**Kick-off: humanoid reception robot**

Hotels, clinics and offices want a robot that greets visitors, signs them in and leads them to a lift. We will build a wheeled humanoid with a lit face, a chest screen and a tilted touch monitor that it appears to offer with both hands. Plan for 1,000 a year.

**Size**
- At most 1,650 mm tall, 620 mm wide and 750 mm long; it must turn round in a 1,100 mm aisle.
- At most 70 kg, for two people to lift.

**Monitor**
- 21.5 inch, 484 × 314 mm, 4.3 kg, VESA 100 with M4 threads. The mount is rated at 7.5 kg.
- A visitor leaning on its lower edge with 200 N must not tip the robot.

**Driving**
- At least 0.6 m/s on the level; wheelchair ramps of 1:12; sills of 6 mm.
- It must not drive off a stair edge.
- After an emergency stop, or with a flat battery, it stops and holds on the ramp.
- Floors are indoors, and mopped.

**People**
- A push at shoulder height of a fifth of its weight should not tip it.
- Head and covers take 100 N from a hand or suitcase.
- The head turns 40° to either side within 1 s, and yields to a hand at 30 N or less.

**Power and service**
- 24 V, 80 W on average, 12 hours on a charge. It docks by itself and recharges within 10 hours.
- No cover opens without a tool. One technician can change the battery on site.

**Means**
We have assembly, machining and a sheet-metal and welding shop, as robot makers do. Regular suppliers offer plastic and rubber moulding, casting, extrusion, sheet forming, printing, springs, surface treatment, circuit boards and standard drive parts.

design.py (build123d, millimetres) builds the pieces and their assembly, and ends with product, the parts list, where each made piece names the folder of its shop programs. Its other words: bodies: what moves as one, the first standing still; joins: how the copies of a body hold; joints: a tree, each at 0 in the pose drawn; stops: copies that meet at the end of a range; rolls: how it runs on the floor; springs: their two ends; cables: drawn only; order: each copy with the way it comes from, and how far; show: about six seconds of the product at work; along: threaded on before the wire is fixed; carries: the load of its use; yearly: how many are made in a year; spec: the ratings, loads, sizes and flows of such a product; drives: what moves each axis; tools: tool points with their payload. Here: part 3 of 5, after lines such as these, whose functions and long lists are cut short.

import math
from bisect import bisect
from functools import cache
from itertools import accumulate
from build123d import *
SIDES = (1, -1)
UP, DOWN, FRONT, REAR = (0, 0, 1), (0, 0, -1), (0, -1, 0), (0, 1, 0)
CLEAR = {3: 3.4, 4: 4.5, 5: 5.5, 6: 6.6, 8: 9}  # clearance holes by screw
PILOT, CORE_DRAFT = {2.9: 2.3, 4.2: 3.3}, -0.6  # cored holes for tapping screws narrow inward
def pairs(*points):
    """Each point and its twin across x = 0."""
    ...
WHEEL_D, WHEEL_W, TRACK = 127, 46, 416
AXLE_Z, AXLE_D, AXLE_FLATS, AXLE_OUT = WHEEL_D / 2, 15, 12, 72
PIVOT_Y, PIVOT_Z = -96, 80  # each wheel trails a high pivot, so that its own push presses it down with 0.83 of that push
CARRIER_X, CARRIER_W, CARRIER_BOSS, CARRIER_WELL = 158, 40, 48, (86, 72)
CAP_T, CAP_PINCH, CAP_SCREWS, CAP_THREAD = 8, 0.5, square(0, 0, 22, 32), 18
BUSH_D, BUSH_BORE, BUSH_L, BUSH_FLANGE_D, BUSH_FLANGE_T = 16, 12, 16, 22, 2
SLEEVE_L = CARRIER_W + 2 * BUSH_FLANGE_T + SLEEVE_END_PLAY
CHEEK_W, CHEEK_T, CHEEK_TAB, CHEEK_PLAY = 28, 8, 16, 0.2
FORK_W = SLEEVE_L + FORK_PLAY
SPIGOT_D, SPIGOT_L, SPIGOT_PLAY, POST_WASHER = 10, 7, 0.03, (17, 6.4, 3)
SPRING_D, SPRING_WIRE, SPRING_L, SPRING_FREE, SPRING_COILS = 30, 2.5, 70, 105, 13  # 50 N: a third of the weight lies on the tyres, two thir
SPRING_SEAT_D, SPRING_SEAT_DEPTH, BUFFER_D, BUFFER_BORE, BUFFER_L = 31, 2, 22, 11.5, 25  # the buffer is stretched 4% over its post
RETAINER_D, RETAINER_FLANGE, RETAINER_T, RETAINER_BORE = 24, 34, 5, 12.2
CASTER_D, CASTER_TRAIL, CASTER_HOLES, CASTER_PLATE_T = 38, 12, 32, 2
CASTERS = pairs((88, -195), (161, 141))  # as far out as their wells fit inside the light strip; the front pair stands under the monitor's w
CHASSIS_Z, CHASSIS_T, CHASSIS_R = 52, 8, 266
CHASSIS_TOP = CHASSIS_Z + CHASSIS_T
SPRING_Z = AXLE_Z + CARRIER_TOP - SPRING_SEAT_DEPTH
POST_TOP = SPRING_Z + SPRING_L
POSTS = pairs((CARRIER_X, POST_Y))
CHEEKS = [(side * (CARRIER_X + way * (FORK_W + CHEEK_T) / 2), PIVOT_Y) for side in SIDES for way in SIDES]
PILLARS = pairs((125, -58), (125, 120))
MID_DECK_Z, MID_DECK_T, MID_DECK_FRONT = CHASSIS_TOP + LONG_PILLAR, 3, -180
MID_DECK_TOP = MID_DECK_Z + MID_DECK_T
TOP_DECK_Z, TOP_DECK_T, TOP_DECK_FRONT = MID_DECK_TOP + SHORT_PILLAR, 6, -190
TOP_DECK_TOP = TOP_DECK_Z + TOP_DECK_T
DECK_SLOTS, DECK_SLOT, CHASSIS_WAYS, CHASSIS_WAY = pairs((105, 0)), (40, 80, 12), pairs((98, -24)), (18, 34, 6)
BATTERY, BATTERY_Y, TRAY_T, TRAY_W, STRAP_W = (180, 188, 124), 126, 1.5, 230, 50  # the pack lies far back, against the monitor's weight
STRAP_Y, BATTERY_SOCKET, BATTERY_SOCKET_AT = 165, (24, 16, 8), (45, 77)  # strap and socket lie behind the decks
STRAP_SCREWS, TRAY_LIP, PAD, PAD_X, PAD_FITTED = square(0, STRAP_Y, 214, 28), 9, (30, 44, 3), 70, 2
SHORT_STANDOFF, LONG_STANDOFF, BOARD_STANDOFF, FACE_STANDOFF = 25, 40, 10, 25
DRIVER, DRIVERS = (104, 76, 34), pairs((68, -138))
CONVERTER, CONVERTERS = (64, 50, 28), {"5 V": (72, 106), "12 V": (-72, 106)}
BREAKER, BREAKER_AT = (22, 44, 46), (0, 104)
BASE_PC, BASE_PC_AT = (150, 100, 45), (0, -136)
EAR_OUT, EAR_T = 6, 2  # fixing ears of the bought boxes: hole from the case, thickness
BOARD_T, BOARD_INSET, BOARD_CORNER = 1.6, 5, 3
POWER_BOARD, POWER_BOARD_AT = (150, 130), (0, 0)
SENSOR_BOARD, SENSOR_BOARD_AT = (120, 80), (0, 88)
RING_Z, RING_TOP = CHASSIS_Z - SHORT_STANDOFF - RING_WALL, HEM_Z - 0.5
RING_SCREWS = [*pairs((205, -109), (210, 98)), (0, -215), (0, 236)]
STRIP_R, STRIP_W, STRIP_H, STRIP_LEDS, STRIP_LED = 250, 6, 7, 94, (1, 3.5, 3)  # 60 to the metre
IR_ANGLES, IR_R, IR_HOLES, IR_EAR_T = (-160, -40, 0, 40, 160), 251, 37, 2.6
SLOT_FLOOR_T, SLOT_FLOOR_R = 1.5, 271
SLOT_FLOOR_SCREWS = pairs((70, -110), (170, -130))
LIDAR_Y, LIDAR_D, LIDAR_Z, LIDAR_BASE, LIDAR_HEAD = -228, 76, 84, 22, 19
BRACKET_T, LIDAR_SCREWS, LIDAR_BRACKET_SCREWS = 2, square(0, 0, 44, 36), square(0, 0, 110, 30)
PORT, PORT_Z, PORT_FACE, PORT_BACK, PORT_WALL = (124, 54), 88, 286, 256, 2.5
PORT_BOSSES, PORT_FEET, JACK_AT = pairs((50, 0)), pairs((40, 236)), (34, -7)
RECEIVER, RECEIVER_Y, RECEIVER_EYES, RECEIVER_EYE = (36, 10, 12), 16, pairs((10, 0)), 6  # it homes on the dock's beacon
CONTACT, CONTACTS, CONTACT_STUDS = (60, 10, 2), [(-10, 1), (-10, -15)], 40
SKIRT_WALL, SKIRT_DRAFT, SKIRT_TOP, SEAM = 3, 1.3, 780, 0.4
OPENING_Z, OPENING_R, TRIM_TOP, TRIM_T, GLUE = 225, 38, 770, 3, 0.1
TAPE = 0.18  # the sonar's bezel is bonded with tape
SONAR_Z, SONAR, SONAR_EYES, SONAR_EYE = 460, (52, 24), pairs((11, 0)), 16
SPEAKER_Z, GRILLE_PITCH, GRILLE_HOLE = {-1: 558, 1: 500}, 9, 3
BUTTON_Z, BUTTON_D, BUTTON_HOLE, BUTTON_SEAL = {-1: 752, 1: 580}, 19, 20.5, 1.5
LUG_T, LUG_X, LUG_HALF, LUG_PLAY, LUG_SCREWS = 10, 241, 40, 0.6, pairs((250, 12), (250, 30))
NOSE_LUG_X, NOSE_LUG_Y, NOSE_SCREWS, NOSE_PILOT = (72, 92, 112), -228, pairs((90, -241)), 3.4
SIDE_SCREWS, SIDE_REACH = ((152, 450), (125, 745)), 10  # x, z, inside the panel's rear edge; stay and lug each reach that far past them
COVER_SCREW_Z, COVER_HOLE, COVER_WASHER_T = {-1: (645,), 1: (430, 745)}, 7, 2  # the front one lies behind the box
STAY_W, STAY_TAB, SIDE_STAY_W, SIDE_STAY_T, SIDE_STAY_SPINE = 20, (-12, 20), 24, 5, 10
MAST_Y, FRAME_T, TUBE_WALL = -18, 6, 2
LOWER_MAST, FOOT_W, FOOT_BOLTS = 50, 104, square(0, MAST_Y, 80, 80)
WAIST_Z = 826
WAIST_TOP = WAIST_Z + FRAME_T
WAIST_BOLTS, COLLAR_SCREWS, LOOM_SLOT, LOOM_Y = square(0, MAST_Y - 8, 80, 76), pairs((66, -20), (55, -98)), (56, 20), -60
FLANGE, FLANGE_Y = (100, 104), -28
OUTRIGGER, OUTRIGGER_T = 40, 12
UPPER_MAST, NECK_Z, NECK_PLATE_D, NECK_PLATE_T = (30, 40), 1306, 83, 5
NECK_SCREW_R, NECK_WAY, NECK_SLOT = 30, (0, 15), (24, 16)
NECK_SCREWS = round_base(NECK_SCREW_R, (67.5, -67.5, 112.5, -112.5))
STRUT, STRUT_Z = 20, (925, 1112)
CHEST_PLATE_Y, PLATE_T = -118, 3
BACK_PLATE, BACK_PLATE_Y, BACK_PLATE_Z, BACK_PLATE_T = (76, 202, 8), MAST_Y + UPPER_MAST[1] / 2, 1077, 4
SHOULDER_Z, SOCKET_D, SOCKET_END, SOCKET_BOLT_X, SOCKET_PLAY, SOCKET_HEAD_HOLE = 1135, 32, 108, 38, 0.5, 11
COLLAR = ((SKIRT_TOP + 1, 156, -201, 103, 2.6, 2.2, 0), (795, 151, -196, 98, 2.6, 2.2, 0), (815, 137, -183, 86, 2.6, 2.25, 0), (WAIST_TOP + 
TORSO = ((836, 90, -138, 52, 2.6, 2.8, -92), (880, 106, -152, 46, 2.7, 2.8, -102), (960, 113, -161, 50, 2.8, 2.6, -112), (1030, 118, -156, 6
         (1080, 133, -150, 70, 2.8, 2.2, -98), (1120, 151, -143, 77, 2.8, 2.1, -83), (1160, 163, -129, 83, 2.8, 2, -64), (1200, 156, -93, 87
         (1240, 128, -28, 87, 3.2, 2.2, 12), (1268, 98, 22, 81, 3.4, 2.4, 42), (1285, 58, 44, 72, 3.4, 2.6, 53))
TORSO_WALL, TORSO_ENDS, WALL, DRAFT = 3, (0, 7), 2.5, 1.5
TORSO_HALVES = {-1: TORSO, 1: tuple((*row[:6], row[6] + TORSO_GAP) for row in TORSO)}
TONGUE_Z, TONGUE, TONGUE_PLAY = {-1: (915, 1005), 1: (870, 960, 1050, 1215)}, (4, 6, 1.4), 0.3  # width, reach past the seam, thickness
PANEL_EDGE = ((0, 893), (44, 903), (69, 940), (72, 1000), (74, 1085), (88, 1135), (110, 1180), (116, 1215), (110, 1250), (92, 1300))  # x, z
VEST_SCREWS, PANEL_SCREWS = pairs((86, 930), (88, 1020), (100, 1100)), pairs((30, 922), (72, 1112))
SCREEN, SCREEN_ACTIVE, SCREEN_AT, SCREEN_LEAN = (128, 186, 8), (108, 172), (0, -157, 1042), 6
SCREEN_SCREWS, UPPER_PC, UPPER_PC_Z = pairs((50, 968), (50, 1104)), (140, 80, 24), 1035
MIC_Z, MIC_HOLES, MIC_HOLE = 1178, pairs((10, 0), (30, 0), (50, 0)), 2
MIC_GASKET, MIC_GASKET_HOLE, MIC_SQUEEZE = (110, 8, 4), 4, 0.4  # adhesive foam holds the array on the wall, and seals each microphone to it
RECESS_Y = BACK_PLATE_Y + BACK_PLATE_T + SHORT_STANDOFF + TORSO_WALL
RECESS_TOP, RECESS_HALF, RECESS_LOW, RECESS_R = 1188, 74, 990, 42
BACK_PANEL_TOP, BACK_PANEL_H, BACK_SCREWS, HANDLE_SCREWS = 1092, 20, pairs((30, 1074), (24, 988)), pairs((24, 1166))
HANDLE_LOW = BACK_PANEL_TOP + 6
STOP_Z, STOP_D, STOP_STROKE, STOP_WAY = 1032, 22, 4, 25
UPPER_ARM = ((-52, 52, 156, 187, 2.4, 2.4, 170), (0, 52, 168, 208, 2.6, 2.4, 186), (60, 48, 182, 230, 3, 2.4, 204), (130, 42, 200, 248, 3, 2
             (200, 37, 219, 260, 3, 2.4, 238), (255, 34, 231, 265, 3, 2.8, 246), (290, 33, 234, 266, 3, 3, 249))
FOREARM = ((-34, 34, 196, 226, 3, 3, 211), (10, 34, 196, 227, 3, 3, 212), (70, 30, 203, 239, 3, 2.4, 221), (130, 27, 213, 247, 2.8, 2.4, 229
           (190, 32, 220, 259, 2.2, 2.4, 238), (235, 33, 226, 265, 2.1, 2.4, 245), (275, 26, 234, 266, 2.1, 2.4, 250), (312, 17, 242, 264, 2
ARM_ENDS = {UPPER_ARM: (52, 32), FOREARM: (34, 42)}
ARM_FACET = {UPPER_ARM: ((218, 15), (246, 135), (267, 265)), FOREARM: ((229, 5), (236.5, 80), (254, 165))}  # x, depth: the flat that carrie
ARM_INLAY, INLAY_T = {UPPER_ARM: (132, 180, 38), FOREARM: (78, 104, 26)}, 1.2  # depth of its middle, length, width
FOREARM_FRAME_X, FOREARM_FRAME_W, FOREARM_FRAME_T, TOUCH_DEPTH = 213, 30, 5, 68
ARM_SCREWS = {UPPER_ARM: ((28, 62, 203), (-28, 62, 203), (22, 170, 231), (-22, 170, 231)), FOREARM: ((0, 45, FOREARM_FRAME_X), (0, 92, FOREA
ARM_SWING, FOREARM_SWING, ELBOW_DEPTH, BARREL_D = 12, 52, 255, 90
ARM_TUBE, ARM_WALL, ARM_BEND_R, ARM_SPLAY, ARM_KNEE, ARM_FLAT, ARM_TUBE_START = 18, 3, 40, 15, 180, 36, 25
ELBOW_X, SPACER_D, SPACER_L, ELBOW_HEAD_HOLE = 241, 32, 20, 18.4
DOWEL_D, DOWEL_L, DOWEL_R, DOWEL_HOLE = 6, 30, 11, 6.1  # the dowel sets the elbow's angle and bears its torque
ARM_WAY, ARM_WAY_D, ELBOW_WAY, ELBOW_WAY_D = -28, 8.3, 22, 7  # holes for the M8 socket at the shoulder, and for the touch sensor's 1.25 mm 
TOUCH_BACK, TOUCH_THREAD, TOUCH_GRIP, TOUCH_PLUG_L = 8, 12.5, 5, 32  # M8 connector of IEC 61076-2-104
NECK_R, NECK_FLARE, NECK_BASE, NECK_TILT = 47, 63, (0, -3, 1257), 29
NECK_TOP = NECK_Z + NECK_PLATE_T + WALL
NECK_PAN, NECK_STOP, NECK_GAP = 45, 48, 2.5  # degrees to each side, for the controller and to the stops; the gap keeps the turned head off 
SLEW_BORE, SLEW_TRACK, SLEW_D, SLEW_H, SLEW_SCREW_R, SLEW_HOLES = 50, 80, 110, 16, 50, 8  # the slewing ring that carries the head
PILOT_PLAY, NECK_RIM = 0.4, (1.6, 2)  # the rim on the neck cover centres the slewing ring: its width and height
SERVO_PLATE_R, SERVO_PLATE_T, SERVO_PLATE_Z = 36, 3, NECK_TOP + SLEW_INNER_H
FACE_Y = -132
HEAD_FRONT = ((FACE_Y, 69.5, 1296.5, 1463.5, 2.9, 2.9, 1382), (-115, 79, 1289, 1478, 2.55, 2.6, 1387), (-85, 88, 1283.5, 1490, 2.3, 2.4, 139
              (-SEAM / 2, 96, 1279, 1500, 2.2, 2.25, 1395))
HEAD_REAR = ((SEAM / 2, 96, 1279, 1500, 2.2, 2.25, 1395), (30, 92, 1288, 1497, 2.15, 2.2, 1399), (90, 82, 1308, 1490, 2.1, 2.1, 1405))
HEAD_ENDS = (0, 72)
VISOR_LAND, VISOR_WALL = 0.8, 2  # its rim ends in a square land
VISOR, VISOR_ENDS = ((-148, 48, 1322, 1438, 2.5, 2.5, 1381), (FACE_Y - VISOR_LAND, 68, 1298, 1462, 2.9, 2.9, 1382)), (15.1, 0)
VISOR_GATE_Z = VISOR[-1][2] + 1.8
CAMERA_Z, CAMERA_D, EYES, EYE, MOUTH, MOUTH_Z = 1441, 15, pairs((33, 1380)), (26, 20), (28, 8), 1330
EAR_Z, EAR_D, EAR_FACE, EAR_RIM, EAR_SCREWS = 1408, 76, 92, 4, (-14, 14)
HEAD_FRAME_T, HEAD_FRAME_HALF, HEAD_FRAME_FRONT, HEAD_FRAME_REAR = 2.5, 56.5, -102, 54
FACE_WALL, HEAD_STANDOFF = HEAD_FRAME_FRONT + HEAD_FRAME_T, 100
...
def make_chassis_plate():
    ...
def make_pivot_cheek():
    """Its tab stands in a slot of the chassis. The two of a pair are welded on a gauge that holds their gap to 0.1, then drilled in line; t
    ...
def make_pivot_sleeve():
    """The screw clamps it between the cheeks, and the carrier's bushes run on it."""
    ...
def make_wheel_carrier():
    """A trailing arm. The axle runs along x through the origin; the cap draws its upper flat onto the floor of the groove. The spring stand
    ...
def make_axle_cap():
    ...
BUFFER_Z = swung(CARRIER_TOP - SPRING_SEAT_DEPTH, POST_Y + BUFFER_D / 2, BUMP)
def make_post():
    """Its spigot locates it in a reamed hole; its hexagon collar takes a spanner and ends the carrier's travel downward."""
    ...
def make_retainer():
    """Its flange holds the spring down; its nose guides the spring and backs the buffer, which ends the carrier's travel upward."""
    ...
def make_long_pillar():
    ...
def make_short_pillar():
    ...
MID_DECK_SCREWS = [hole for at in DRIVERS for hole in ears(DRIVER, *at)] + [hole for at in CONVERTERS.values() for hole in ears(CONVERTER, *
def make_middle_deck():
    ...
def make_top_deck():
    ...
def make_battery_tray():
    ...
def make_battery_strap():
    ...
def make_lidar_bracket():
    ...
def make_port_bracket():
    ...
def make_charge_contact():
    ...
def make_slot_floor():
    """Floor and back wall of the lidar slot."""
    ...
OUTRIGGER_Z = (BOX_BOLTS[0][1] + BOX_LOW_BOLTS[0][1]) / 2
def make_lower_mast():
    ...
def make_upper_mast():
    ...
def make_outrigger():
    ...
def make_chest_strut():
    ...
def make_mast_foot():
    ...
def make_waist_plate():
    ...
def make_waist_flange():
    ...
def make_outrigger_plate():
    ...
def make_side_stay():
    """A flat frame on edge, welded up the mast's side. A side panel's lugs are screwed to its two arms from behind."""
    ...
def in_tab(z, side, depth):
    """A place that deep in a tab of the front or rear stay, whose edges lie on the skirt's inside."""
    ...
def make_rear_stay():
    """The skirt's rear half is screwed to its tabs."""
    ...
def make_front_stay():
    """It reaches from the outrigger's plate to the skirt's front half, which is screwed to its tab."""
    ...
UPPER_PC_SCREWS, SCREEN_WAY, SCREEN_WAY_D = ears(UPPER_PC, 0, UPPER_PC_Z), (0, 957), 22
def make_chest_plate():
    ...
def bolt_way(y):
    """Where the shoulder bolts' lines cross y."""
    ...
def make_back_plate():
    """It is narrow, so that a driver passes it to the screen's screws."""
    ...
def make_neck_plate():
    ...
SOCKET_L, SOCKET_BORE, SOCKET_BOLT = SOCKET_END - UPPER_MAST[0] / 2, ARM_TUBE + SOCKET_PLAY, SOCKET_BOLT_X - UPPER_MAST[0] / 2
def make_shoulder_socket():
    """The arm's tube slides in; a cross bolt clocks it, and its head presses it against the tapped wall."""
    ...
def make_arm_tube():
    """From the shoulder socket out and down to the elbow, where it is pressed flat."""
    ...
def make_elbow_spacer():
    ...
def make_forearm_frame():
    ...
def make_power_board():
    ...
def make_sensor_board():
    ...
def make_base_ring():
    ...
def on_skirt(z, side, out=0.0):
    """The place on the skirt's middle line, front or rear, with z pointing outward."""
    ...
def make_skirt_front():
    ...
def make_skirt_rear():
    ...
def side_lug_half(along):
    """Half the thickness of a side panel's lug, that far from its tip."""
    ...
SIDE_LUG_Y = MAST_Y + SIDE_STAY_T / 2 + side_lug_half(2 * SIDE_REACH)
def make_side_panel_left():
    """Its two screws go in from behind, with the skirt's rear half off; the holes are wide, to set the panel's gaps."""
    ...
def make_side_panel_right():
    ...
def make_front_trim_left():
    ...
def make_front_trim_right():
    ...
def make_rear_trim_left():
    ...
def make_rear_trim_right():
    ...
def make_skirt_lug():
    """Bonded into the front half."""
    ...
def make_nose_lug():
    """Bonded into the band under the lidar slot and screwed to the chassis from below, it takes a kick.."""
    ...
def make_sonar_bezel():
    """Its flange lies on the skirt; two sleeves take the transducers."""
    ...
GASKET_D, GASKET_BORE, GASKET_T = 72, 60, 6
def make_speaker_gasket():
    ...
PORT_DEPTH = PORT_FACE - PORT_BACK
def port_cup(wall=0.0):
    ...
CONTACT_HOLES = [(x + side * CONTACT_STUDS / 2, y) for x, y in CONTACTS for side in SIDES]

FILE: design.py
def make_port_housing():
    """Carries the two charging contacts, the socket and the dock receiver."""
    with BuildPart() as housing:
        add(port_cup())
        add(coved(port_cup(PORT_WALL), UP, PORT_WALL), mode=Mode.SUBTRACT)
        add([pin((*at, 0), (0, 0, 1), 8, PORT_DEPTH - 1, 0.6) for at in PORT_BOSSES])
        add([pin((*at, 0), (0, 0, 1), PILOT[4.2], PORT_DEPTH - PORT_WALL, CORE_DRAFT) for at in PORT_BOSSES]
            + [pin((*at, 10), (0, 0, 1), d, PORT_DEPTH) for d, places in ((CLEAR[3], CONTACT_HOLES), (8.3, [JACK_AT]), (RECEIVER_EYE, [(x, RECEIVER_Y) for x, _ in RECEIVER_EYES])) for at in places], mode=Mode.SUBTRACT)
    return housing.part


# ---------------------------------------------------------------- waist and torso
def collar_body(wall=0.0):
    return body(COLLAR, UPRIGHT, wall).cut(slab(z=(COLLAR[-1][0] - wall, 900))) if wall else body(COLLAR, UPRIGHT)


def make_waist_collar():
    """Screwed down on the waist plate, it hides the top edge of the skirt, which the stays hold."""
    with BuildPart() as collar:
        add(collar_body())
        add(coved(collar_body(WALL), UP, WALL), mode=Mode.SUBTRACT)
        with BuildSketch(Plane.XY.offset(WAIST_TOP - 1)):
            with Locations((0, FLANGE_Y)):
                RectangleRounded(FLANGE[0] + 2, FLANGE[1] + 2, 11)
            with Locations(*COLLAR_SCREWS):
                Circle(CLEAR[4] / 2)
        extrude(amount=5, mode=Mode.SUBTRACT)
    return collar.part


def torso_body(side, wall=0.0):
    return body(TORSO_HALVES[side], UPRIGHT, wall, side, TORSO_ENDS, DRAFT)

def tongues(side):
    """Ribs of that half which reach past the seam and lie against the other half's wall, so that the edges can't step."""
    (width, reach, thick), solids = TONGUE, []
    for z in TONGUE_Z[side]:
        row, on = row_at(TORSO, z), row_at(TORSO, z + 0.1)
        inside = row[1] - TORSO_WALL * math.hypot(1, (on[1] - row[1]) / 0.1)
        stations = ((-reach, -1.5), (2 - reach, 1), (90, 6))  # from the seam, and the outer edge from the wall's inside: the tip is a lead-in
        blade = Solid.make_loft([Wire.make_polygon([(inside + x, row[6] + side * y, z + rise * (thick / 2 + (y + reach) / 100))
                                                    for x, rise in ((-width - y / 100, -1), (edge, -1), (edge, 1), (-width - y / 100, 1))]) for y, edge in stations], ruled=True)
        root = (blade & torso_body(side, TORSO_WALL / 2)) & torso_body(side).moved(Pos(0, side * 0.3))
        tip = blade & torso_body(-side, TORSO_WALL + TONGUE_PLAY).moved(Pos(0, side * 0.6))
        solids += [root, tip]
    return solids + [solid.mirror(Plane.YZ) for solid in solids]


def panel_zone(grow):
    """All that lies within the chest panel's outline."""
    points = [(x + grow * (k > 0), z - grow * (k < 3)) for k, (x, z) in enumerate(PANEL_EDGE)]
    with BuildPart() as zone:
        with BuildSketch(across_y(200)):
            with BuildLine():
                edge = Spline([(-x, z) for x, z in points[:0:-1]] + points)
                Line(edge @ 1, edge @ 0)
            make_face()
        extrude(amount=400)
    return zone.part


def front_bosses(places, seat, screw):
    """Bosses from a seat to the front of the torso, and their cored holes."""
    reach = [seat - skin_at(TORSO, z, x, -1, TORSO_WALL, DRAFT) for x, z in places]
    bosses = [pin((x, seat, z), (0, -1, 0), 2 * screw, r + 10, 0.6) & torso_body(-1, TORSO_WALL / 2) for (x, z), r in zip(places, reach)]
    return bosses, [pin((x, seat, z), (0, -1, 0), PILOT[screw], r - 0.5, CORE_DRAFT) for (x, z), r in zip(places, reach)]


@cache
def torso_front_shell():
    return torso_body(-1).cut(torso_body(-1, TORSO_WALL))


def make_torso_front():
    bosses, pilots = front_bosses(VEST_SCREWS, CHEST_PLATE_Y, 4.2)
    with BuildPart() as vest:
        add(torso_front_shell())
        add(panel_zone(SEAM), mode=Mode.SUBTRACT)
        add(bosses + tongues(-1))
        add(pilots, mode=Mode.SUBTRACT)
    return vest.part


def mast_notch():
    """The chest panel slides on round the mast."""
    with BuildPart() as notch:
        with BuildSketch(Plane.XY.offset(1205)) as outline:
            with Locations((0, 40)):
                Trapezoid(UPPER_MAST[0] + 11, 168, 89, rotation=180)  # 1 degree of draft
            fillet(outline.vertices(), 6)
        extrude(amount=110)
    return notch.part


def make_chest_panel():
    bosses, pilots = front_bosses(PANEL_SCREWS, CHEST_PLATE_Y, 4.2)
    with BuildPart() as panel:
        add(torso_front_shell())
        add(panel_zone(0), mode=Mode.INTERSECT)
        with BuildSketch(across_y(-100)):
            with Locations((0, SCREEN_AT[2] - 0.4)):
                RectangleRounded(SCREEN[0] + 1, SCREEN[1] + 1, 2)
            with Locations(*[(x, MIC_Z) for x, _ in MIC_HOLES]):
                Circle(MIC_HOLE / 2)
        extrude(amount=100, mode=Mode.SUBTRACT)
        add(mast_notch(), mode=Mode.SUBTRACT)
        add(bosses)
        add(pilots, mode=Mode.SUBTRACT)
    return panel.part


def recess_outline(grow):
    with BuildSketch() as outline:
        Polygon((-RECESS_R + 6, RECESS_LOW - RECESS_R), (RECESS_R - 6, RECESS_LOW - RECESS_R), (RECESS_HALF, RECESS_TOP), (-RECESS_HALF, RECESS_TOP), align=None)
        fillet(outline.vertices().group_by(Axis.Y)[0], RECESS_R - 6)
        fillet(outline.vertices().group_by(Axis.Y)[-1], 12)
        offset(amount=grow)
    return outline.sketch


def back_recess(wall=0.0):
    """The channel down the back, which holds the handle and the stop button's panel."""
    with BuildPart() as recess:
        loft([across_y(RECESS_Y - wall) * recess_outline(1 + 0.8 * wall), across_y(RECESS_Y + 70 - wall) * recess_outline(19 + 0.8 * wall)], ruled=True)
        fillet(end_face(recess.part, FRONT).edges(), TORSO_WALL / 2 + wall)
    return recess.part


def torso_rear_body(wall=0.0):
    return torso_body(1, wall).cut(back_recess(wall))


def shoulder_holes(play=0.0):
    return [pin((side * 95, MAST_Y, SHOULDER_Z), (side, 0, 0), BARREL_D + 2 - play, 120, 0.6) for side in SIDES]


def make_torso_rear():
    with BuildPart() as shell:
        add(torso_rear_body())
        add(blended(torso_rear_body(TORSO_WALL), TORSO_WALL / 2), mode=Mode.SUBTRACT)
        add(tongues(1))
        add(shoulder_holes() + [gate_pocket(RECESS_Y, z, FRONT) for z in (BACK_PANEL_TOP - 1, HANDLE_LOW + 1)], mode=Mode.SUBTRACT)
        add([pin((x, RECESS_Y - 5, z), (0, 1, 0), d, 6) for d, places in ((CLEAR[4], BACK_SCREWS + HANDLE_SCREWS), (18, bolt_way(RECESS_Y)), (STOP_WAY, [(0, STOP_Z)])) for x, z in places], mode=Mode.SUBTRACT)
    return shell.part


def cover_body(corners, radii, wall=0.0):
    """A drafted cover in the back's channel: a trapezium from its lower and upper corner, or the room in it."""
    (low_half, low), (top_half, top) = corners
    with BuildPart() as cover:
        with BuildSketch(across_y(RECESS_Y - bool(wall))) as outline:
            Polygon((-low_half, low), (low_half, low), (top_half, top), (-top_half, top), align=None)
            for k, radius in zip((0, -1), radii):
                fillet(outline.vertices().group_by(Axis.Y)[k], radius)
            offset(amount=-wall - 0.01)
        extrude(amount=wall - BACK_PANEL_H - bool(wall), taper=6)
    return cover.part


BACK_PANEL = (((RECESS_R - 7, RECESS_LOW - RECESS_R + 1), (57, BACK_PANEL_TOP)), (RECESS_R - 7, 8))
HANDLE = (((56, HANDLE_LOW), (36, RECESS_TOP - 6)), (10, 12))


def back_cover(shape, screws, holes=()):
    with BuildPart() as cover:
        add(cover_body(*shape))
        add(coved(cover_body(*shape, WALL), REAR, WALL), mode=Mode.SUBTRACT)
        add([pin((x, RECESS_Y, z), (0, 1, 0), 8, BACK_PANEL_H - 1, 0.6) for x, z in screws])
        add([pin((x, RECESS_Y + BACK_PANEL_H, z), (0, -1, 0), d, BACK_PANEL_H, -CORE_DRAFT) for d, places in ((CLEAR[4], screws), *holes) for x, z in places], mode=Mode.SUBTRACT)
    return cover.part


def make_back_panel():
    return back_cover(BACK_PANEL, BACK_SCREWS, [(STOP_D + 0.4, [(0, STOP_Z)])])  # the 22 mm panel hole of IEC 60947-5-1


def make_back_handle():
    return back_cover(HANDLE, HANDLE_SCREWS)


# ---------------------------------------------------------------- arms: left and right share all their pieces
def beyond_facet(rows, less):
    """All that lies outside the bowed flat on a limb's outer side, moved in by less."""
    points = [(x - less, -depth) for x, depth in ARM_FACET[rows]]
    with BuildPart() as outside:
        with BuildSketch(across_y(80)):
            with BuildLine():
                ThreePointArc(*points)
                Polyline(points[2], (300, points[2][1] - 4 * less - 1), (300, points[0][1] + 4 * less + 1), points[0])
            make_face()
        extrude(amount=160)
    return outside.part


def barrel(wall=0.0):
    """The shoulder barrel, which grows from the upper arm's inner half into the torso."""
    start = SOCKET_END + wall
    cone = pin((start, 0, 0), (1, 0, 0), BARREL_D - 3 - 2 * wall, 110, 1.1)
    cone = cone.fillet(1.5 * WALL - wall, end_face(cone, (-1, 0, 0)).edges())
    return cone.split(Plane((180 + 1.5 * wall, 0, 0), z_dir=(1, 0, 0.3)), Keep.BOTTOM)


@cache
def arm_body(rows, side, wall=0.0):
    """The outer (1) or inner (-1) half of a limb as a solid, or the room in it."""
    half = body(rows, HANGING, wall, side, ARM_ENDS[rows], 2)
    if side > 0:
        return half.cut(beyond_facet(rows, wall))
    return blended(half.fuse(barrel(wall)), WALL / 2 + wall) if rows is UPPER_ARM else half


WELL_D = 6.6


def screw_wells(rows, grow=0.0):
    """The counterbores by which the screws reach their seats from the inner side."""
    return [pin((seat - WALL + grow, y, -depth), (-1, 0, 0), WELL_D + 2 * grow, 40, 0.7) for y, depth, seat in ARM_SCREWS[rows]]


def arm_half(rows, side):
    """Wells in the inner half, bosses in the outer; in the forearm the first two close on the frame."""
    seats = [(x + FOREARM_FRAME_T * (side > 0 and x == FOREARM_FRAME_X), y, -depth) for y, depth, x in ARM_SCREWS[rows]]
    stubs = [pin(seat, (side, 0, 0), 6.2 if side > 0 else WELL_D + 3.4, 40, 0.7) for seat in seats]
    with BuildPart() as half:
        add(arm_body(rows, side))
        add(arm_body(rows, side, WALL), mode=Mode.SUBTRACT)
        add([stub.cut(stub.cut(arm_body(rows, side, WALL / 2)).solids().sort_by(Axis.X)[-(side > 0)]) for stub in stubs])
        if side > 0:
            add([pin(seat, (1, 0, 0), PILOT[2.9], leaving(arm_body(rows, side, WALL), seat)[0].X - seat[0] - 0.5, CORE_DRAFT) for seat in seats], mode=Mode.SUBTRACT)
        else:
            add(screw_wells(rows) + [pin(seat, (-1, 0, 0), CLEAR[3], 4) for seat in seats], mode=Mode.SUBTRACT)
        elbow = -ELBOW_DEPTH if rows is UPPER_ARM else 0
        if side < 0 or rows is FOREARM:
            add(pin((180, 0, elbow), (1, 0, 0), ELBOW_HEAD_HOLE if side < 0 and rows is FOREARM else SPACER_D + 0.4, 80), mode=Mode.SUBTRACT)
        if side < 0 and rows is UPPER_ARM:
            add([pin((SOCKET_END, 0, z), (1, 0, 0), d, 4) for z, d in ((0, ARM_TUBE + 0.4), (ARM_WAY, ARM_WAY_D))], mode=Mode.SUBTRACT)
        if side == (-1 if rows is UPPER_ARM else 1):
            bent = math.radians(FOREARM_SWING - ARM_SWING) * (rows is FOREARM)
            add([pin((200, y * math.cos(bent), elbow + ELBOW_WAY * math.sin(bent)), (1, 0, 0), ELBOW_WAY_D, 60) for y in (ELBOW_WAY, -ELBOW_WAY)], mode=Mode.SUBTRACT)
    return half.part


def make_upper_arm_inner():
    return arm_half(UPPER_ARM, -1)


def make_upper_arm_outer():
    return arm_half(UPPER_ARM, 1)


def make_forearm_inner():
    return arm_half(FOREARM, -1)


def make_forearm_outer():
    return arm_half(FOREARM, 1)


def arm_inlay(rows):
    depth, length, width = ARM_INLAY[rows]
    with BuildPart() as inlay:
        with BuildSketch(Plane.YZ.offset(200)):
            with Locations((0, -depth)):
                Ellipse(width / 2, length / 2)
        extrude(amount=90)
        add(beyond_facet(rows, -GLUE), mode=Mode.INTERSECT)
        add(beyond_facet(rows, -GLUE - INLAY_T), mode=Mode.SUBTRACT)
    return inlay.part


def make_arm_inlay():
    return arm_inlay(UPPER_ARM)


def make_touch_pad():
    return arm_inlay(FOREARM)


# ---------------------------------------------------------------- neck and head
NECK_RINGS = ((NECK_FLARE, 0, 0, 1), (NECK_FLARE - 0.3, 0, 3, 1), (55, 1, 8, 0.93), (50, 2, 14, 0.85), (NECK_R + 0.4, 3, 24, 0.7), (NECK_R - 0.8, 3, 24.2, 0.7))  # radius, y and z from the base, share of the tilt


def neck_body(wall=0.0):
    """A flare that lies on the slope of the chest, and a drafted tube that rises from a step in it."""
    rings = []
    for k, (r, y, z, share) in enumerate(NECK_RINGS):
        if wall and k == 4:
            continue
        tilt = math.radians(NECK_TILT * share)
        plane = Plane(Vector(NECK_BASE) + (0, y, z - 0.5 * wall), x_dir=(1, 0, 0), z_dir=(0, -math.sin(tilt), math.cos(tilt)))
        rings.append(plane * Wire([Edge.make_ellipse(r - wall, (r - wall) / math.cos(tilt) - (4.5, 4.5, 2.5, 1, 0, 0)[k])]))
    return Solid.make_loft([*rings, Plane.XY.offset(NECK_TOP - wall) * Wire([Edge.make_ellipse(NECK_R - 1.6 - wall, NECK_R - 1.59 - wall)])], ruled=True)


def make_neck_cover():
    with BuildPart() as cover:
        add(neck_body())
        add(coved(neck_body(WALL), UP, WALL), mode=Mode.SUBTRACT)
        with BuildSketch(Plane.XY.offset(NECK_TOP)):
            with Locations(NECK_WAY):
                SlotOverall(*NECK_SLOT)
            with Locations(*NECK_SCREWS):
                Circle(CLEAR[4] / 2)
        extrude(amount=-WALL - 1, mode=Mode.SUBTRACT)
        r, (width, high) = (SLEW_TRACK + PILOT_PLAY) / 2, NECK_RIM
        with BuildSketch(Plane.XZ):
            Polygon((r, NECK_TOP), (r + width, NECK_TOP), (r + width - 0.1, NECK_TOP + high), (r + 0.5, NECK_TOP + high), (r + 0.05, NECK_TOP + high / 2), align=None)
        revolve()
    return cover.part


def head_body(side, wall=0.0):
    if side > 0:
        return body(HEAD_REAR, FORE_AFT, wall, ends=HEAD_ENDS)
    return body(HEAD_FRONT, FORE_AFT, wall).cut(slab(y=(-200, FACE_Y + wall))) if wall else body(HEAD_FRONT, FORE_AFT)


def head_notches():
    """The neck and the ears pass between the two halves."""
    return [pin((0, 0, 1260), (0, 0, 1), 2 * (NECK_R + NECK_GAP), 70), *[pin((side * 70, 0, EAR_Z), (side, 0, 0), EAR_D + 2 * EAR_GAP, 40) for side in SIDES]]


def seam_plug(rings):
    """A solid through the outline of the head's seam, moved in: (y, by how much), ..."""
    _, half, low, high, *shape = HEAD_REAR[0]
    return Solid.make_loft([FORE_AFT * section(y, half - less, low + less, high - less, *shape, 0, 0) for y, less in rings], ruled=True)


def head_lip():
    """It stands on the rear half's rim and centres that in the front half's rebate."""
    (_, half, low, *_), tip = HEAD_REAR[0], HEAD_LIP[0][0]
    with BuildPart() as lip:
        add(seam_plug([(y, outer) for y, outer, _ in HEAD_LIP]))
        add(seam_plug([(y, inner) for y, _, inner in HEAD_LIP]), mode=Mode.SUBTRACT)
        add([pin((x, SEAM / 2, z), (0, -1, 0), d, 1 - tip, 15) for x, z, d in ((0, low, 2 * NECK_R + 16), *pairs((half, EAR_Z, EAR_D + 10)))], mode=Mode.SUBTRACT)
    return lip.part


def make_head_front():
    reach = HEAD_FRAME_FRONT - FACE_Y
    with BuildPart() as shell:
        add(head_body(-1))  # the jaw slopes gently down to the seam
        add(coved(head_body(-1, WALL), FRONT, WALL), mode=Mode.SUBTRACT)
        add(seam_plug(HEAD_REBATE), mode=Mode.SUBTRACT)
        add(head_notches(), mode=Mode.SUBTRACT)
        add(gate_pocket(FACE_Y, VISOR_GATE_Z, REAR), mode=Mode.SUBTRACT)
        with BuildSketch(across_y(FACE_Y + WALL + 1)):
            with Locations((0, 1382)):
                RectangleRounded(100, 144, 34)
        extrude(amount=5, mode=Mode.SUBTRACT)
        add([pin((x, HEAD_FRAME_FRONT, z), (0, -1, 0), 8, reach - 1, 0.6) for x, z in HEAD_FRONT_SCREWS])
        add([pin((x, HEAD_FRAME_FRONT, z), (0, -1, 0), PILOT[4.2], reach - WALL, CORE_DRAFT) for x, z in HEAD_FRONT_SCREWS], mode=Mode.SUBTRACT)
    return shell.part


HEAD_SEAT_Y = FACE_WALL + HEAD_STANDOFF


def head_wells(grow=0.0):
    return [pin((x, HEAD_SEAT_Y + WALL - grow, z), (0, 1, 0), 9 + 2 * grow, HEAD_STANDOFF, 1) for x, z in HEAD_REAR_SCREWS]


def make_head_rear():
    """Two standoffs draw it toward the wall that carries the front half, so no bend of the frame lies between the halves."""
    bosses = [pin((x, HEAD_SEAT_Y, z), (0, 1, 0), 13, HEAD_STANDOFF, 1) for x, z in HEAD_REAR_SCREWS]
    with BuildPart() as shell:
        add(head_body(1))
        add(blended(head_body(1, WALL).cut(*bosses), WALL / 2), mode=Mode.SUBTRACT)
        add(head_lip())
        add(head_notches(), mode=Mode.SUBTRACT)
        add(head_wells() + [pin((x, HEAD_SEAT_Y, z), (0, 1, 0), CLEAR[5], 4) for x, z in HEAD_REAR_SCREWS], mode=Mode.SUBTRACT)
    return shell.part


def visor_body(wall=0.0):
    return body(VISOR, FORE_AFT, wall, ends=VISOR_ENDS)


def make_visor():
    with BuildPart() as visor:
        add(visor_body())
        extrude(end_face(visor_body(), REAR), VISOR_LAND)
        add(visor_body(VISOR_WALL), mode=Mode.SUBTRACT)
        add(pin((0, FACE_Y - 2, CAMERA_Z), (0, -1, 0), CAMERA_D + 1, 30), mode=Mode.SUBTRACT)
    return visor.part


EAR_H, EAR_WALL, EAR_LIGHT = EAR_FACE - EAR_FLOOR, 2, (75, 66, 3)
EAR_PAD, EAR_PADS = (3.2, 1.4, 1.2), 3  # the cap stands on them, clear of the ring's rounded corner
EAR_SEAT = EAR_WALL + EAR_PAD[2]


def make_ear_ring():
    """A light guide: the LED ring lies on its back, in line with the rim, and shines through that round the cap."""
    r = EAR_D / 2
    with BuildPart() as ring:
        with BuildSketch(Plane.XZ) as profile:
            Polygon((4, 0), (r - 0.2, 0), (r, EAR_H), (r - EAR_RIM + 0.5, EAR_H), (r - EAR_RIM + 0.3, EAR_WALL), (4, EAR_WALL), align=None)
            fillet(profile.vertices().group_by(Axis.Y)[1].sort_by(Axis.X)[-1], EAR_WALL / 2)
        revolve()
        with BuildSketch(Plane.XY.offset(EAR_WALL)):
            with PolarLocations(r - EAR_RIM - 0.5, EAR_PADS):
                Rectangle(*EAR_PAD[:2])
        extrude(amount=EAR_PAD[2], taper=DRAFT)
        add([pin((x, 0, 0), (0, 0, 1), CLEAR[4], EAR_WALL) for x in EAR_SCREWS], mode=Mode.SUBTRACT)
    return ring.part


def ear_cap_body(wall=0.0):
    r, top = EAR_D / 2 - EAR_RIM + 0.2 - wall, EAR_H + 4.5 - wall
    with BuildPart() as cap:
        with BuildSketch(Plane.XZ) as profile:
            with BuildLine():
                Polyline((0, top), (0, EAR_SEAT - bool(wall)), (r, EAR_SEAT - bool(wall)), (r - 0.12, EAR_H - 0.8 * wall))
                TangentArc((0, top), (r - 0.12, EAR_H - 0.8 * wall), tangent=(1, 0))
            make_face()
            if wall:
                fillet(profile.vertices().group_by(Axis.Y)[1], EAR_WALL / 2)
        revolve()
    return cap.part


def make_ear_cap():
    with BuildPart() as cap:
        add(ear_cap_body())
        add(ear_cap_body(EAR_WALL), mode=Mode.SUBTRACT)
    return cap.part


# ---------------------------------------------------------------- places; the robot's left side is +x
def facing(point, way):
    return Plane(point, z_dir=way).location


def on_level(places, z, way=UP):
    return [facing((*at, z), way) for at in places]


def on_wall(places, y, way):
    return [facing((x, y, z), way) for x, z in places]


def rearward(point):
    return Plane(point, x_dir=(-1, 0, 0), z_dir=REAR).location


def on_each(places, *more):
    return [place * step for place in places for step in more]


HERE = Location()
HUBS = [Location((side * TRACK / 2, 0, AXLE_Z), (0, side * 90, 0)) for side in SIDES]
CARRIERS = [Pos(side * CARRIER_X, 0, AXLE_Z) for side in SIDES]
CAP_Z = -AXLE_FLATS / 2 - CAP_T
PIVOTS = [facing((side * CARRIER_X, PIVOT_Y, PIVOT_Z), (side, 0, 0)) for side in SIDES]
PORT_PLACE = rearward((0, PORT_BACK, PORT_Z))
SLOT_FLOOR_Z = CHASSIS_TOP + LONG_STANDOFF
SONAR_PLACE = on_skirt(SONAR_Z, -1, TAPE)
MIC_WALL = [Vector(0, skin_at(TORSO, MIC_Z + rise, 0, -1, TORSO_WALL, DRAFT), MIC_Z + rise) for rise in (-1, 0, 1)]
MIC_PLACE = Plane(MIC_WALL[1], x_dir=(-1, 0, 0), z_dir=Vector(-1, 0, 0).cross(MIC_WALL[2] - MIC_WALL[0])).offset(-MIC_SQUEEZE).location
SPEAKER_PLACES = [on_skirt(SPEAKER_Z[side], side, -SKIRT_WALL - GASKET_T - gap) for side, gap in ((-1, 0.2), (1, 1.4))]
BUTTON_PLACES = [on_skirt(BUTTON_Z[side], side, 0.85 * BUTTON_SEAL) for side in (-1, 1)]
BUTTON_GRIP = (4.45, 4.63)  # the nut meets the hollow side of the skirt at its rim
SHOULDER = Location((0, MAST_Y, SHOULDER_Z), (-ARM_SWING, 0, 0))
ELBOW = Location((SHOULDER * Pos(0, 0, -ELBOW_DEPTH)).position, (-FOREARM_SWING, 0, 0))
ARMS, FOREARMS = on_each([SHOULDER], HERE, Rot(0, 0, 180)), on_each([ELBOW], HERE, Rot(0, 0, 180))
SOCKETS = [SHOULDER * Plane((side * UPPER_MAST[0] / 2, SOCKET_PLAY / 2, 0), x_dir=(0, 0, -side), z_dir=(side, 0, 0)).location for side in SIDES]
SIDE_STAYS = [Location((0, MAST_Y, 0), (0, 0, turn)) * across_y(SIDE_STAY_T / 2).location for turn in (0, 180)]
LUG_SEATS = on_wall([(side * x, z) for side in SIDES for x, z in SIDE_SCREWS], SIDE_LUG_Y + side_lug_half(SIDE_REACH) + 0.85 * COVER_WASHER_T, REAR)
TOUCH_SOCKETS = on_each(ARMS, facing((SOCKET_END + WALL, 0, ARM_WAY), (-1, 0, 0)))
COVER_TABS = [(z, side) for side in SIDES for z in COVER_SCREW_Z[side]]
COVER_SCREWS = [on_skirt(*tab, 0.85 * COVER_WASHER_T) for tab in COVER_TABS]
LUGS = on_each([Pos(0, 0, CHASSIS_TOP)], HERE, Location((0, 0, LUG_T), (0, 180, 0)))
SPACERS = on_each(ARMS, Plane((FOREARM_FRAME_X + FOREARM_FRAME_T, 0, -ELBOW_DEPTH), x_dir=DOWN, z_dir=(1, 0, 0)).location)
RECEIVER_PLACE = PORT_PLACE * Pos(0, RECEIVER_Y, PORT_DEPTH - PORT_WALL)
TOUCH_AT, TOUCH_WAY = leaving(beyond_facet(FOREARM, WALL), (0, 0, -TOUCH_DEPTH), (-1, 0, 0))
TOUCH_PLACE = Plane(TOUCH_AT, x_dir=REAR, z_dir=TOUCH_WAY).offset(GLUE / 2).location
STOP_PLACE = rearward((0, RECESS_Y + BACK_PANEL_H, STOP_Z))
EARS = [Plane((side * EAR_FLOOR, 0, EAR_Z), x_dir=(0, 1, 0), z_dir=(side, 0, 0)).location for side in SIDES]
SERVO_PLACE = Pos(0, 0, SERVO_PLATE_Z + SERVO_PLATE_T)
FACE_BOARD_Y = FACE_WALL - FACE_STANDOFF
BOX_INSIDE, STAND_SIDE = BOX_REAR - BOX_REAR_T, BOX_W / 2 + 0.2 + STAND_T
TAB_FACE = BOX_FRONT - BOX_FRONT_T - STAND_T
DECK_BOARD_HOLES = [(board_holes(POWER_BOARD, POWER_BOARD_AT), MID_DECK_Z), (board_holes(SENSOR_BOARD, SENSOR_BOARD_AT), TOP_DECK_Z)]

if __name__ == "__main__":
    m3x6, m3x8, m4x8, m4x30 = (make_button_screw(*size) for size in ((3, 6), (3, 8), (4, 8), (4, 30)))
    m6x12, m6x16, m8x20 = (make_cap_screw(*size) for size in ((6, 12), (6, 16), (8, 20)))
    shell_screw, arm_screw = make_tapping_screw(4.2, 16), make_tapping_screw(2.9, 16)
    short_standoff, short_pillar = make_standoff(SHORT_STANDOFF), make_short_pillar()
    converter, ir_sensor, cover_washer = make_unit(CONVERTER, 8, -1), make_ir_sensor(), make_ring(14, 4.3, COVER_WASHER_T, -COVER_WASHER_T)

    def copies(places, piece):
        return [place * piece for place in places]

    assembly = Compound(children=[
        Pos(0, 0, CHASSIS_Z) * make_chassis_plate(),  # Chassis plate-1
        *copies([Plane.YZ.offset(x - CHEEK_T / 2).location * Pos(y, CHASSIS_TOP) for x, y in CHEEKS], make_pivot_cheek()),  # Pivot cheek
        *copies([Pos(*at, CHASSIS_Z) for at in CHASSIS_WAYS], make_edging(*CHASSIS_WAY, CHASSIS_T)),  # Chassis edging
        *copies([Pos(*at) for at in CASTERS], make_caster_plate()),  # Caster plate
        *copies([Pos(*at) for at in CASTERS], make_caster_fork()),  # Caster fork
        *copies([facing((x, y + CASTER_TRAIL, CASTER_D / 2), (1, 0, 0)) for x, y in CASTERS], make_caster_wheel()),  # Caster wheel
        *copies(on_level(CASTER_SCREWS, CHASSIS_Z - CASTER_PLATE_T, DOWN), m4x8),  # Caster screw
        *copies(on_level(POSTS, CHASSIS_TOP), make_post()),  # Post
        *copies(on_level(POSTS, CHASSIS_Z, DOWN), make_ring(*POST_WASHER)),  # Post washer
        *copies(on_level(POSTS, CHASSIS_Z - POST_WASHER[2], DOWN), m6x16),  # Post screw
        *copies(CARRIERS, make_wheel_carrier()),  # Wheel carrier
        *copies(on_each(PIVOTS, *[facing((0, 0, way * (CARRIER_W / 2 + BUSH_FLANGE_T)), (0, 0, -way)) for way in SIDES]), make_bush()),  # Bush
        *copies(on_each(PIVOTS, Pos(0, 0, -SLEEVE_L / 2)), make_pivot_sleeve()),  # Pivot sleeve
        *copies(on_each(PIVOTS, Pos(0, 0, FORK_W / 2 + CHEEK_T)), make_cap_screw(8, 75)),  # Pivot screw
        *copies(on_each(PIVOTS, facing((0, 0, -FORK_W / 2 - CHEEK_T), DOWN)), make_nut(8, 13, 9.2)),  # Pivot nut
        *copies(on_each(CARRIERS, Pos(0, 0, CAP_Z)), make_axle_cap()),  # Axle cap
        *copies(on_each(CARRIERS, *on_level(CAP_SCREWS, CAP_Z, DOWN)), make_cap_screw(6, 20)),  # Axle screw

        *copies(HUBS, make_hub_axle()),  # Hub axle
        *copies(HUBS, make_hub_stator()),  # Hub stator
        *copies(on_each(HUBS, HERE, Pos(0, 0, -20)), make_hub_winding()),  # Hub winding
        *copies(HUBS, make_ring(56, 20, 1.6, -9.6)),  # Hub encoder board
        *copies(on_each(HUBS, Pos(0, 0, 10), Pos(0, 0, -20)), make_ring(20.4, AXLE_D, 9)),  # Hub bearing inner ring
        *copies(on_each(HUBS, Pos(0, 0, 10), Pos(0, 0, -20)), make_ring(32, 20.5, 9)),  # Hub bearing outer ring
        *copies(HUBS, make_ring(95, 89, 16, -8)),  # Hub magnet ring
        *copies(HUBS, make_ring(54, 40, 1, -12)),  # Hub encoder disc
        *copies(HUBS, make_hub_brake()),  # Hub brake
        *copies(HUBS, make_ring(88, 60, 3, 15)),  # Hub brake lining
        *copies(HUBS, make_hub_rim()),  # Hub rim
        *copies(HUBS, make_hub_cover()),  # Hub cover
        *copies(HUBS, make_tyre()),  # Tyre
        *copies(on_level(POSTS, BUFFER_Z), make_ring(BUFFER_D, BUFFER_BORE, BUFFER_L)),  # Buffer
        *copies(on_level(POSTS, SPRING_Z), make_ring(SPRING_D, SPRING_D - 2 * SPRING_WIRE, SPRING_L)),  # Spring
        *copies(on_level(POSTS, POST_TOP), make_retainer()),  # Retainer
        *copies(on_level(POSTS, POST_TOP + RETAINER_T), m6x16),  # Retainer screw
        *copies(IR_PLACES, ir_sensor),  # Infrared sensor
        *copies(on_level(IR_SCREWS, CHASSIS_Z - IR_EAR_T, DOWN), m3x6),  # Infrared screw
        Pos(0, BATTERY_Y, CHASSIS_TOP) * make_battery_tray(),  # Battery tray-1
        Pos(0, BATTERY_Y, CHASSIS_TOP + TRAY_T) * make_battery(),  # Battery-1
        Pos(0, STRAP_Y, CHASSIS_TOP + TRAY_T) * make_battery_strap(),  # Battery strap-1
        *copies(on_level(STRAP_SCREWS, CHASSIS_TOP + 2 * TRAY_T), m4x8),  # Strap screw
        *copies([Pos(*at, CHASSIS_TOP + TRAY_T + BATTERY[2] + PAD_FITTED - PAD[2]) for at in pairs((PAD_X, STRAP_Y))], make_plate(*PAD)),  # Battery pad
        Pos(0, LIDAR_Y, CHASSIS_TOP) * make_lidar_bracket(),  # Lidar bracket-1
        Pos(0, LIDAR_Y, LIDAR_Z) * make_lidar_base(),  # Lidar base-1
        Pos(0, LIDAR_Y, LIDAR_Z) * make_lidar_head(),  # Lidar head-1
        *copies(on_level([(x, y + LIDAR_Y) for x, y in LIDAR_SCREWS], LIDAR_Z - BRACKET_T, DOWN), m3x6),  # Lidar screw
        *copies(on_level(LIDAR_FEET + PORT_FEET, CHASSIS_TOP + BRACKET_T), m4x8),  # Bracket screw
        Pos(0, 0, CHASSIS_TOP) * make_port_bracket(),  # Port bracket-1
        PORT_PLACE * make_port_housing(),  # Port housing-1
        *copies(on_each([PORT_PLACE], *[Pos(*at, PORT_DEPTH) for at in CONTACTS]), make_charge_contact()),  # Charge contact
        *copies(on_each([PORT_PLACE], *on_level(CONTACT_HOLES, PORT_DEPTH + CONTACT[2], DOWN)), make_turned((0, 0), (1.5, 0), (1.5, 12), (0, 12))),  # Contact stud
        *copies(on_each([PORT_PLACE], *on_level(CONTACT_HOLES, PORT_DEPTH - PORT_WALL, DOWN)), make_nut(3, 5.5, 2.4)),  # Contact nut
        PORT_PLACE * Pos(*JACK_AT, PORT_DEPTH) * make_turned((0, -13), (3.25, -13), (3.25, -8), (4, -8), (4, 0), (5, 0), (5, 2), (2.8, 2), (2.8, -7), (0, -7)),  # Charge socket-1
        PORT_PLACE * facing((*JACK_AT, PORT_DEPTH - PORT_WALL), DOWN) * make_nut(8, 13, 4),  # Socket nut-1
        RECEIVER_PLACE * make_dock_receiver(),  # Dock receiver-1
        *copies(on_each([PORT_PLACE], *on_level(PORT_BOSSES, -BRACKET_T, DOWN)), shell_screw),  # Port screw
        *copies(on_level(SLOT_FLOOR_SCREWS, CHASSIS_TOP), make_standoff(LONG_STANDOFF)),  # Slot standoff
        Pos(0, 0, SLOT_FLOOR_Z) * make_slot_floor(),  # Slot floor-1
        *copies(on_level(SLOT_FLOOR_SCREWS, SLOT_FLOOR_Z + SLOT_FLOOR_T), m4x8),  # Slot screw
        *copies(on_level(PILLARS, CHASSIS_TOP), make_long_pillar()),  # Long pillar
        *copies(on_level(PILLARS, CHASSIS_Z, DOWN), m8x20),  # Pillar screw
        Pos(0, 0, MID_DECK_Z) * make_middle_deck(),  # Middle deck-1
        *copies([Pos(*at, MID_DECK_Z) for at in DECK_SLOTS], make_edging(*DECK_SLOT, MID_DECK_T)),  # Middle deck edging
        *copies(on_level(PILLARS, MID_DECK_TOP) + on_wall(BOX_BOLTS + BOX_LOW_BOLTS, BOX_REAR, REAR) + on_wall(BOX_BOLTS, BOX_FRONT, REAR), short_pillar),  # Short pillar
        Pos(0, 0, TOP_DECK_Z) * make_top_deck(),  # Top deck-1
        *copies([Pos(*at, TOP_DECK_Z) for at in DECK_SLOTS], make_edging(*DECK_SLOT, TOP_DECK_T)),  # Top deck edging
        *copies(on_level(PILLARS, TOP_DECK_TOP), make_nut(8, 13, 9.2)),  # Pillar nut
        *copies([place for holes, z in DECK_BOARD_HOLES for place in on_level(holes, z)], make_ring(BOARD_STANDOFF_D, 3, BOARD_STANDOFF)),  # Board standoff
        Pos(*POWER_BOARD_AT, MID_DECK_Z + BOARD_STANDOFF) * make_power_board(),  # Power board-1
        Pos(*SENSOR_BOARD_AT, TOP_DECK_Z + BOARD_STANDOFF) * make_sensor_board(),  # Sensor board-1
        *copies([place for holes, z in DECK_BOARD_HOLES for place in on_level(holes, z + BOARD_STANDOFF + BOARD_T)], m3x6),  # Board screw
        *copies([Pos(*at, MID_DECK_TOP) for at in DRIVERS], make_unit(DRIVER, 12, 1)),  # Motor driver
        Pos(*CONVERTERS["12 V"], MID_DECK_TOP) * converter,  # Converter 12 V-1
        Pos(*CONVERTERS["5 V"], MID_DECK_TOP) * converter,  # Converter 5 V-1
        Pos(*BREAKER_AT, MID_DECK_TOP) * make_unit(BREAKER),  # Breaker-1
        Pos(*BASE_PC_AT, TOP_DECK_TOP) * make_unit(BASE_PC, 18, 1),  # Base computer-1
        *copies(on_level(MID_DECK_SCREWS, MID_DECK_TOP + EAR_T) + on_level(ears(BASE_PC, *BASE_PC_AT), TOP_DECK_TOP + EAR_T), m3x6),  # Unit screw
        Pos(0, 0, TOP_DECK_TOP) * make_mast_foot(),  # Mast foot-1
        Pos(0, MAST_Y, TOP_DECK_TOP + FRAME_T) * make_lower_mast(),  # Lower mast-1
        facing((0, OUTRIGGER_Y + OUTRIGGER_T, OUTRIGGER_Z), REAR) * make_outrigger(),  # Outrigger-1
        across_y(OUTRIGGER_Y + OUTRIGGER_T).location * make_outrigger_plate(),  # Outrigger plate-1
        Pos(0, 0, WAIST_Z) * make_waist_plate(),  # Waist plate-1
        *copies(on_level(FOOT_BOLTS, TOP_DECK_TOP + FRAME_T), m6x12),  # Foot screw
        *copies(SIDE_STAYS, make_side_stay()),  # Side stay
        HERE * make_rear_stay(),  # Rear stay-1
        HERE * make_front_stay(),  # Front stay-1
        *copies([in_tab(*tab, PLATE_T) * Rot(180, 0, 0) for tab in COVER_TABS], make_clinch_nut(4)),  # Cover nut
        *copies(COVER_SCREWS, cover_washer),  # Cover washer
        *copies(COVER_SCREWS, make_button_screw(4, 12)),  # Cover screw
        *copies(LUG_SEATS, cover_washer),  # Panel washer
        *copies(LUG_SEATS, m4x8),  # Panel screw
        HERE * make_skirt_front(),  # Skirt front-1
        HERE * make_skirt_rear(),  # Skirt rear-1
        HERE * make_side_panel_left(),  # Side panel left-1
        HERE * make_side_panel_right(),  # Side panel right-1
        HERE * make_front_trim_left(),  # Front trim left-1
        HERE * make_front_trim_right(),  # Front trim right-1
        HERE * make_rear_trim_left(),  # Rear trim left-1
        HERE * make_rear_trim_right(),  # Rear trim right-1
        *copies(LUGS, make_nose_lug()),  # Nose lug
        *copies(on_level(NOSE_SCREWS, CHASSIS_Z, DOWN), shell_screw),  # Nose screw
        *copies(LUGS, make_skirt_lug()),  # Skirt lug
        *copies(on_level(LUG_SCREWS, CHASSIS_TOP + LUG_T), make_button_screw(4, 16)),  # Lug screw
        SONAR_PLACE * make_sonar_bezel(),  # Sonar bezel-1
        SONAR_PLACE * make_sonar(),  # Sonar-1
        *copies(SPEAKER_PLACES, make_speaker_gasket()),  # Speaker gasket
        *copies(SPEAKER_PLACES, make_speaker()),  # Speaker
        *copies(BUTTON_PLACES, make_button()),  # Power button
        *copies(BUTTON_PLACES, make_ring(24, BUTTON_D, BUTTON_SEAL, -BUTTON_SEAL)),  # Button seal
        *copies([place * facing((0, 0, -grip), DOWN) for place, grip in zip(BUTTON_PLACES, BUTTON_GRIP)], make_nut(BUTTON_D, 22, 3)),  # Button nut
        *copies(on_level(RING_SCREWS, CHASSIS_Z, DOWN), short_standoff),  # Ring standoff
        HERE * make_base_ring(),  # Base ring-1
        Pos(0, 0, RING_Z - STRIP_H) * make_light_strip(),  # Light strip-1
        *copies(on_level(RING_SCREWS, RING_Z, DOWN), m4x8),  # Ring screw
        HERE * make_waist_collar(),  # Waist collar-1
        *copies(on_level(COLLAR_SCREWS, WAIST_TOP + WALL), m4x8),  # Collar screw
        Pos(0, 0, WAIST_TOP) * make_waist_flange(),  # Waist flange-1
        Pos(0, MAST_Y, WAIST_TOP + FRAME_T) * make_upper_mast(),  # Upper mast-1
        *copies(on_wall([(0, z) for z in STRUT_Z], CHEST_PLATE_Y + PLATE_T, REAR), make_chest_strut()),  # Chest strut
        across_y(CHEST_PLATE_Y + PLATE_T).location * make_chest_plate(),  # Chest plate-1
        across_y(BACK_PLATE_Y + BACK_PLATE_T).location * make_back_plate(),  # Back plate-1
        *copies(SOCKETS, make_shoulder_socket()),  # Shoulder socket
        Pos(0, 0, NECK_Z) * make_neck_plate(),  # Neck plate-1
        *copies(on_level(WAIST_BOLTS, WAIST_TOP + FRAME_T), m6x12),  # Waist screw
        Pos(0, LOOM_Y, WAIST_Z) * make_edging(*LOOM_SLOT, LOOM_SLOT[1] / 2 - 0.1, 2 * FRAME_T),  # Waist edging-1
        HERE * make_chest_screen(),  # Chest screen-1
        SCREEN_PLANE.offset(-1).location * make_plate(*SCREEN_ACTIVE, 1),  # Chest glass-1
        SCREEN_PLANE.offset(-1).location * make_pane_bed(SCREEN_ACTIVE),  # Chest glass bed-1
        *copies(on_wall(SCREEN_SCREWS, CHEST_PLATE_Y + PLATE_T, REAR), m3x8),  # Screen screw
        rearward((0, CHEST_PLATE_Y + PLATE_T, UPPER_PC_Z)) * make_upper_computer(),  # Upper computer-1
        *copies(on_wall(UPPER_PC_SCREWS, CHEST_PLATE_Y + PLATE_T + EAR_T, REAR), m3x6),  # Computer screw
        HERE * make_torso_front(),  # Torso front-1
        HERE * make_chest_panel(),  # Chest panel-1
        MIC_PLACE * make_plate(*MIC_GASKET, MIC_HOLES, MIC_GASKET_HOLE),  # Microphone gasket-1
        MIC_PLACE * Pos(0, 0, MIC_GASKET[2]) * make_plate(*MIC_GASKET[:2], BOARD_T),  # Microphone array-1
        *copies(on_wall(VEST_SCREWS + PANEL_SCREWS, CHEST_PLATE_Y + PLATE_T, REAR), shell_screw),  # Torso screw
        *copies(on_wall(BACK_SCREWS + HANDLE_SCREWS, BACK_PLATE_Y + BACK_PLATE_T, REAR), short_standoff),  # Back standoff
        HERE * make_torso_rear(),  # Torso rear-1
        HERE * make_back_panel(),  # Back panel-1
        HERE * make_back_handle(),  # Back handle-1
        *copies(on_wall(BACK_SCREWS + HANDLE_SCREWS, RECESS_Y + BACK_PANEL_H, REAR), m4x30),  # Back screw
        STOP_PLACE * make_stop_body(),  # Stop switch-1
        STOP_PLACE * make_stop_knob(),  # Stop button-1
        STOP_PLACE * facing((0, 0, -WALL), DOWN) * make_nut(STOP_D, 26, 4),  # Stop nut-1
        *copies(ARMS, make_arm_tube()),  # Arm tube
        *copies(ARMS, make_upper_arm_inner()),  # Upper arm inner
        *copies(TOUCH_SOCKETS, make_touch_socket()),  # Touch socket
        *copies(on_each(TOUCH_SOCKETS, Pos(0, 0, WALL)), make_nut(8, 13, 4)),  # Touch nut
        *copies(on_each(TOUCH_SOCKETS, Pos(0, 0, TOUCH_THREAD - TOUCH_GRIP)), make_touch_plug()),  # Touch plug
        *copies(ARMS, make_upper_arm_outer()),  # Upper arm outer
        *copies(ARMS, make_arm_inlay()),  # Arm inlay
        *copies(on_each(ARMS, *[facing((x - WALL, y, -depth), (-1, 0, 0)) for y, depth, x in ARM_SCREWS[UPPER_ARM]]), arm_screw),  # Upper arm screw
        *copies([ELBOW * Plane.YZ.offset(x).location for x in (FOREARM_FRAME_X, -FOREARM_FRAME_X - FOREARM_FRAME_T)], make_forearm_frame()),  # Forearm frame
        *copies(on_each(FOREARMS, TOUCH_PLACE), make_plate(16, 30, 4)),  # Touch sensor
        *copies(FOREARMS, make_forearm_inner()),  # Forearm inner
        *copies(FOREARMS, make_forearm_outer()),  # Forearm outer
        *copies(FOREARMS, make_touch_pad()),  # Touch pad
        *copies(on_each(FOREARMS, *[facing((x - WALL, y, -depth), (-1, 0, 0)) for y, depth, x in ARM_SCREWS[FOREARM]]), arm_screw),  # Forearm screw
        *copies(SPACERS, make_elbow_spacer()),  # Elbow spacer
        *copies(on_each(SPACERS, Pos(DOWEL_R, 0, 0.5 - FOREARM_FRAME_T)), make_dowel(DOWEL_D, DOWEL_L)),  # Elbow dowel
        *copies(on_each(FOREARMS, facing((FOREARM_FRAME_X, 0, 0), (-1, 0, 0))), make_cap_screw(8, 45)),  # Elbow screw
        *copies(on_each(FOREARMS, Plane.YZ.offset(ELBOW_X + ARM_WALL).location), make_nut(8, 13, 9.2)),  # Elbow nut
        *copies(on_each(SOCKETS, facing((0, (ARM_TUBE - SOCKET_PLAY) / 2, SOCKET_BOLT), REAR)), make_cap_screw(6, 25)),  # Shoulder screw
        HERE * make_neck_cover(),  # Neck cover-1
        Pos(*NECK_WAY, NECK_Z) * make_edging(*NECK_SLOT, NECK_SLOT[1] / 2 - 0.1, NECK_TOP - NECK_Z),  # Neck edging-1
        Pos(0, 0, NECK_TOP) * make_slewing_inner(),  # Slewing inner ring-1
        Pos(0, 0, NECK_TOP) * make_slewing_outer(),  # Slewing outer ring-1
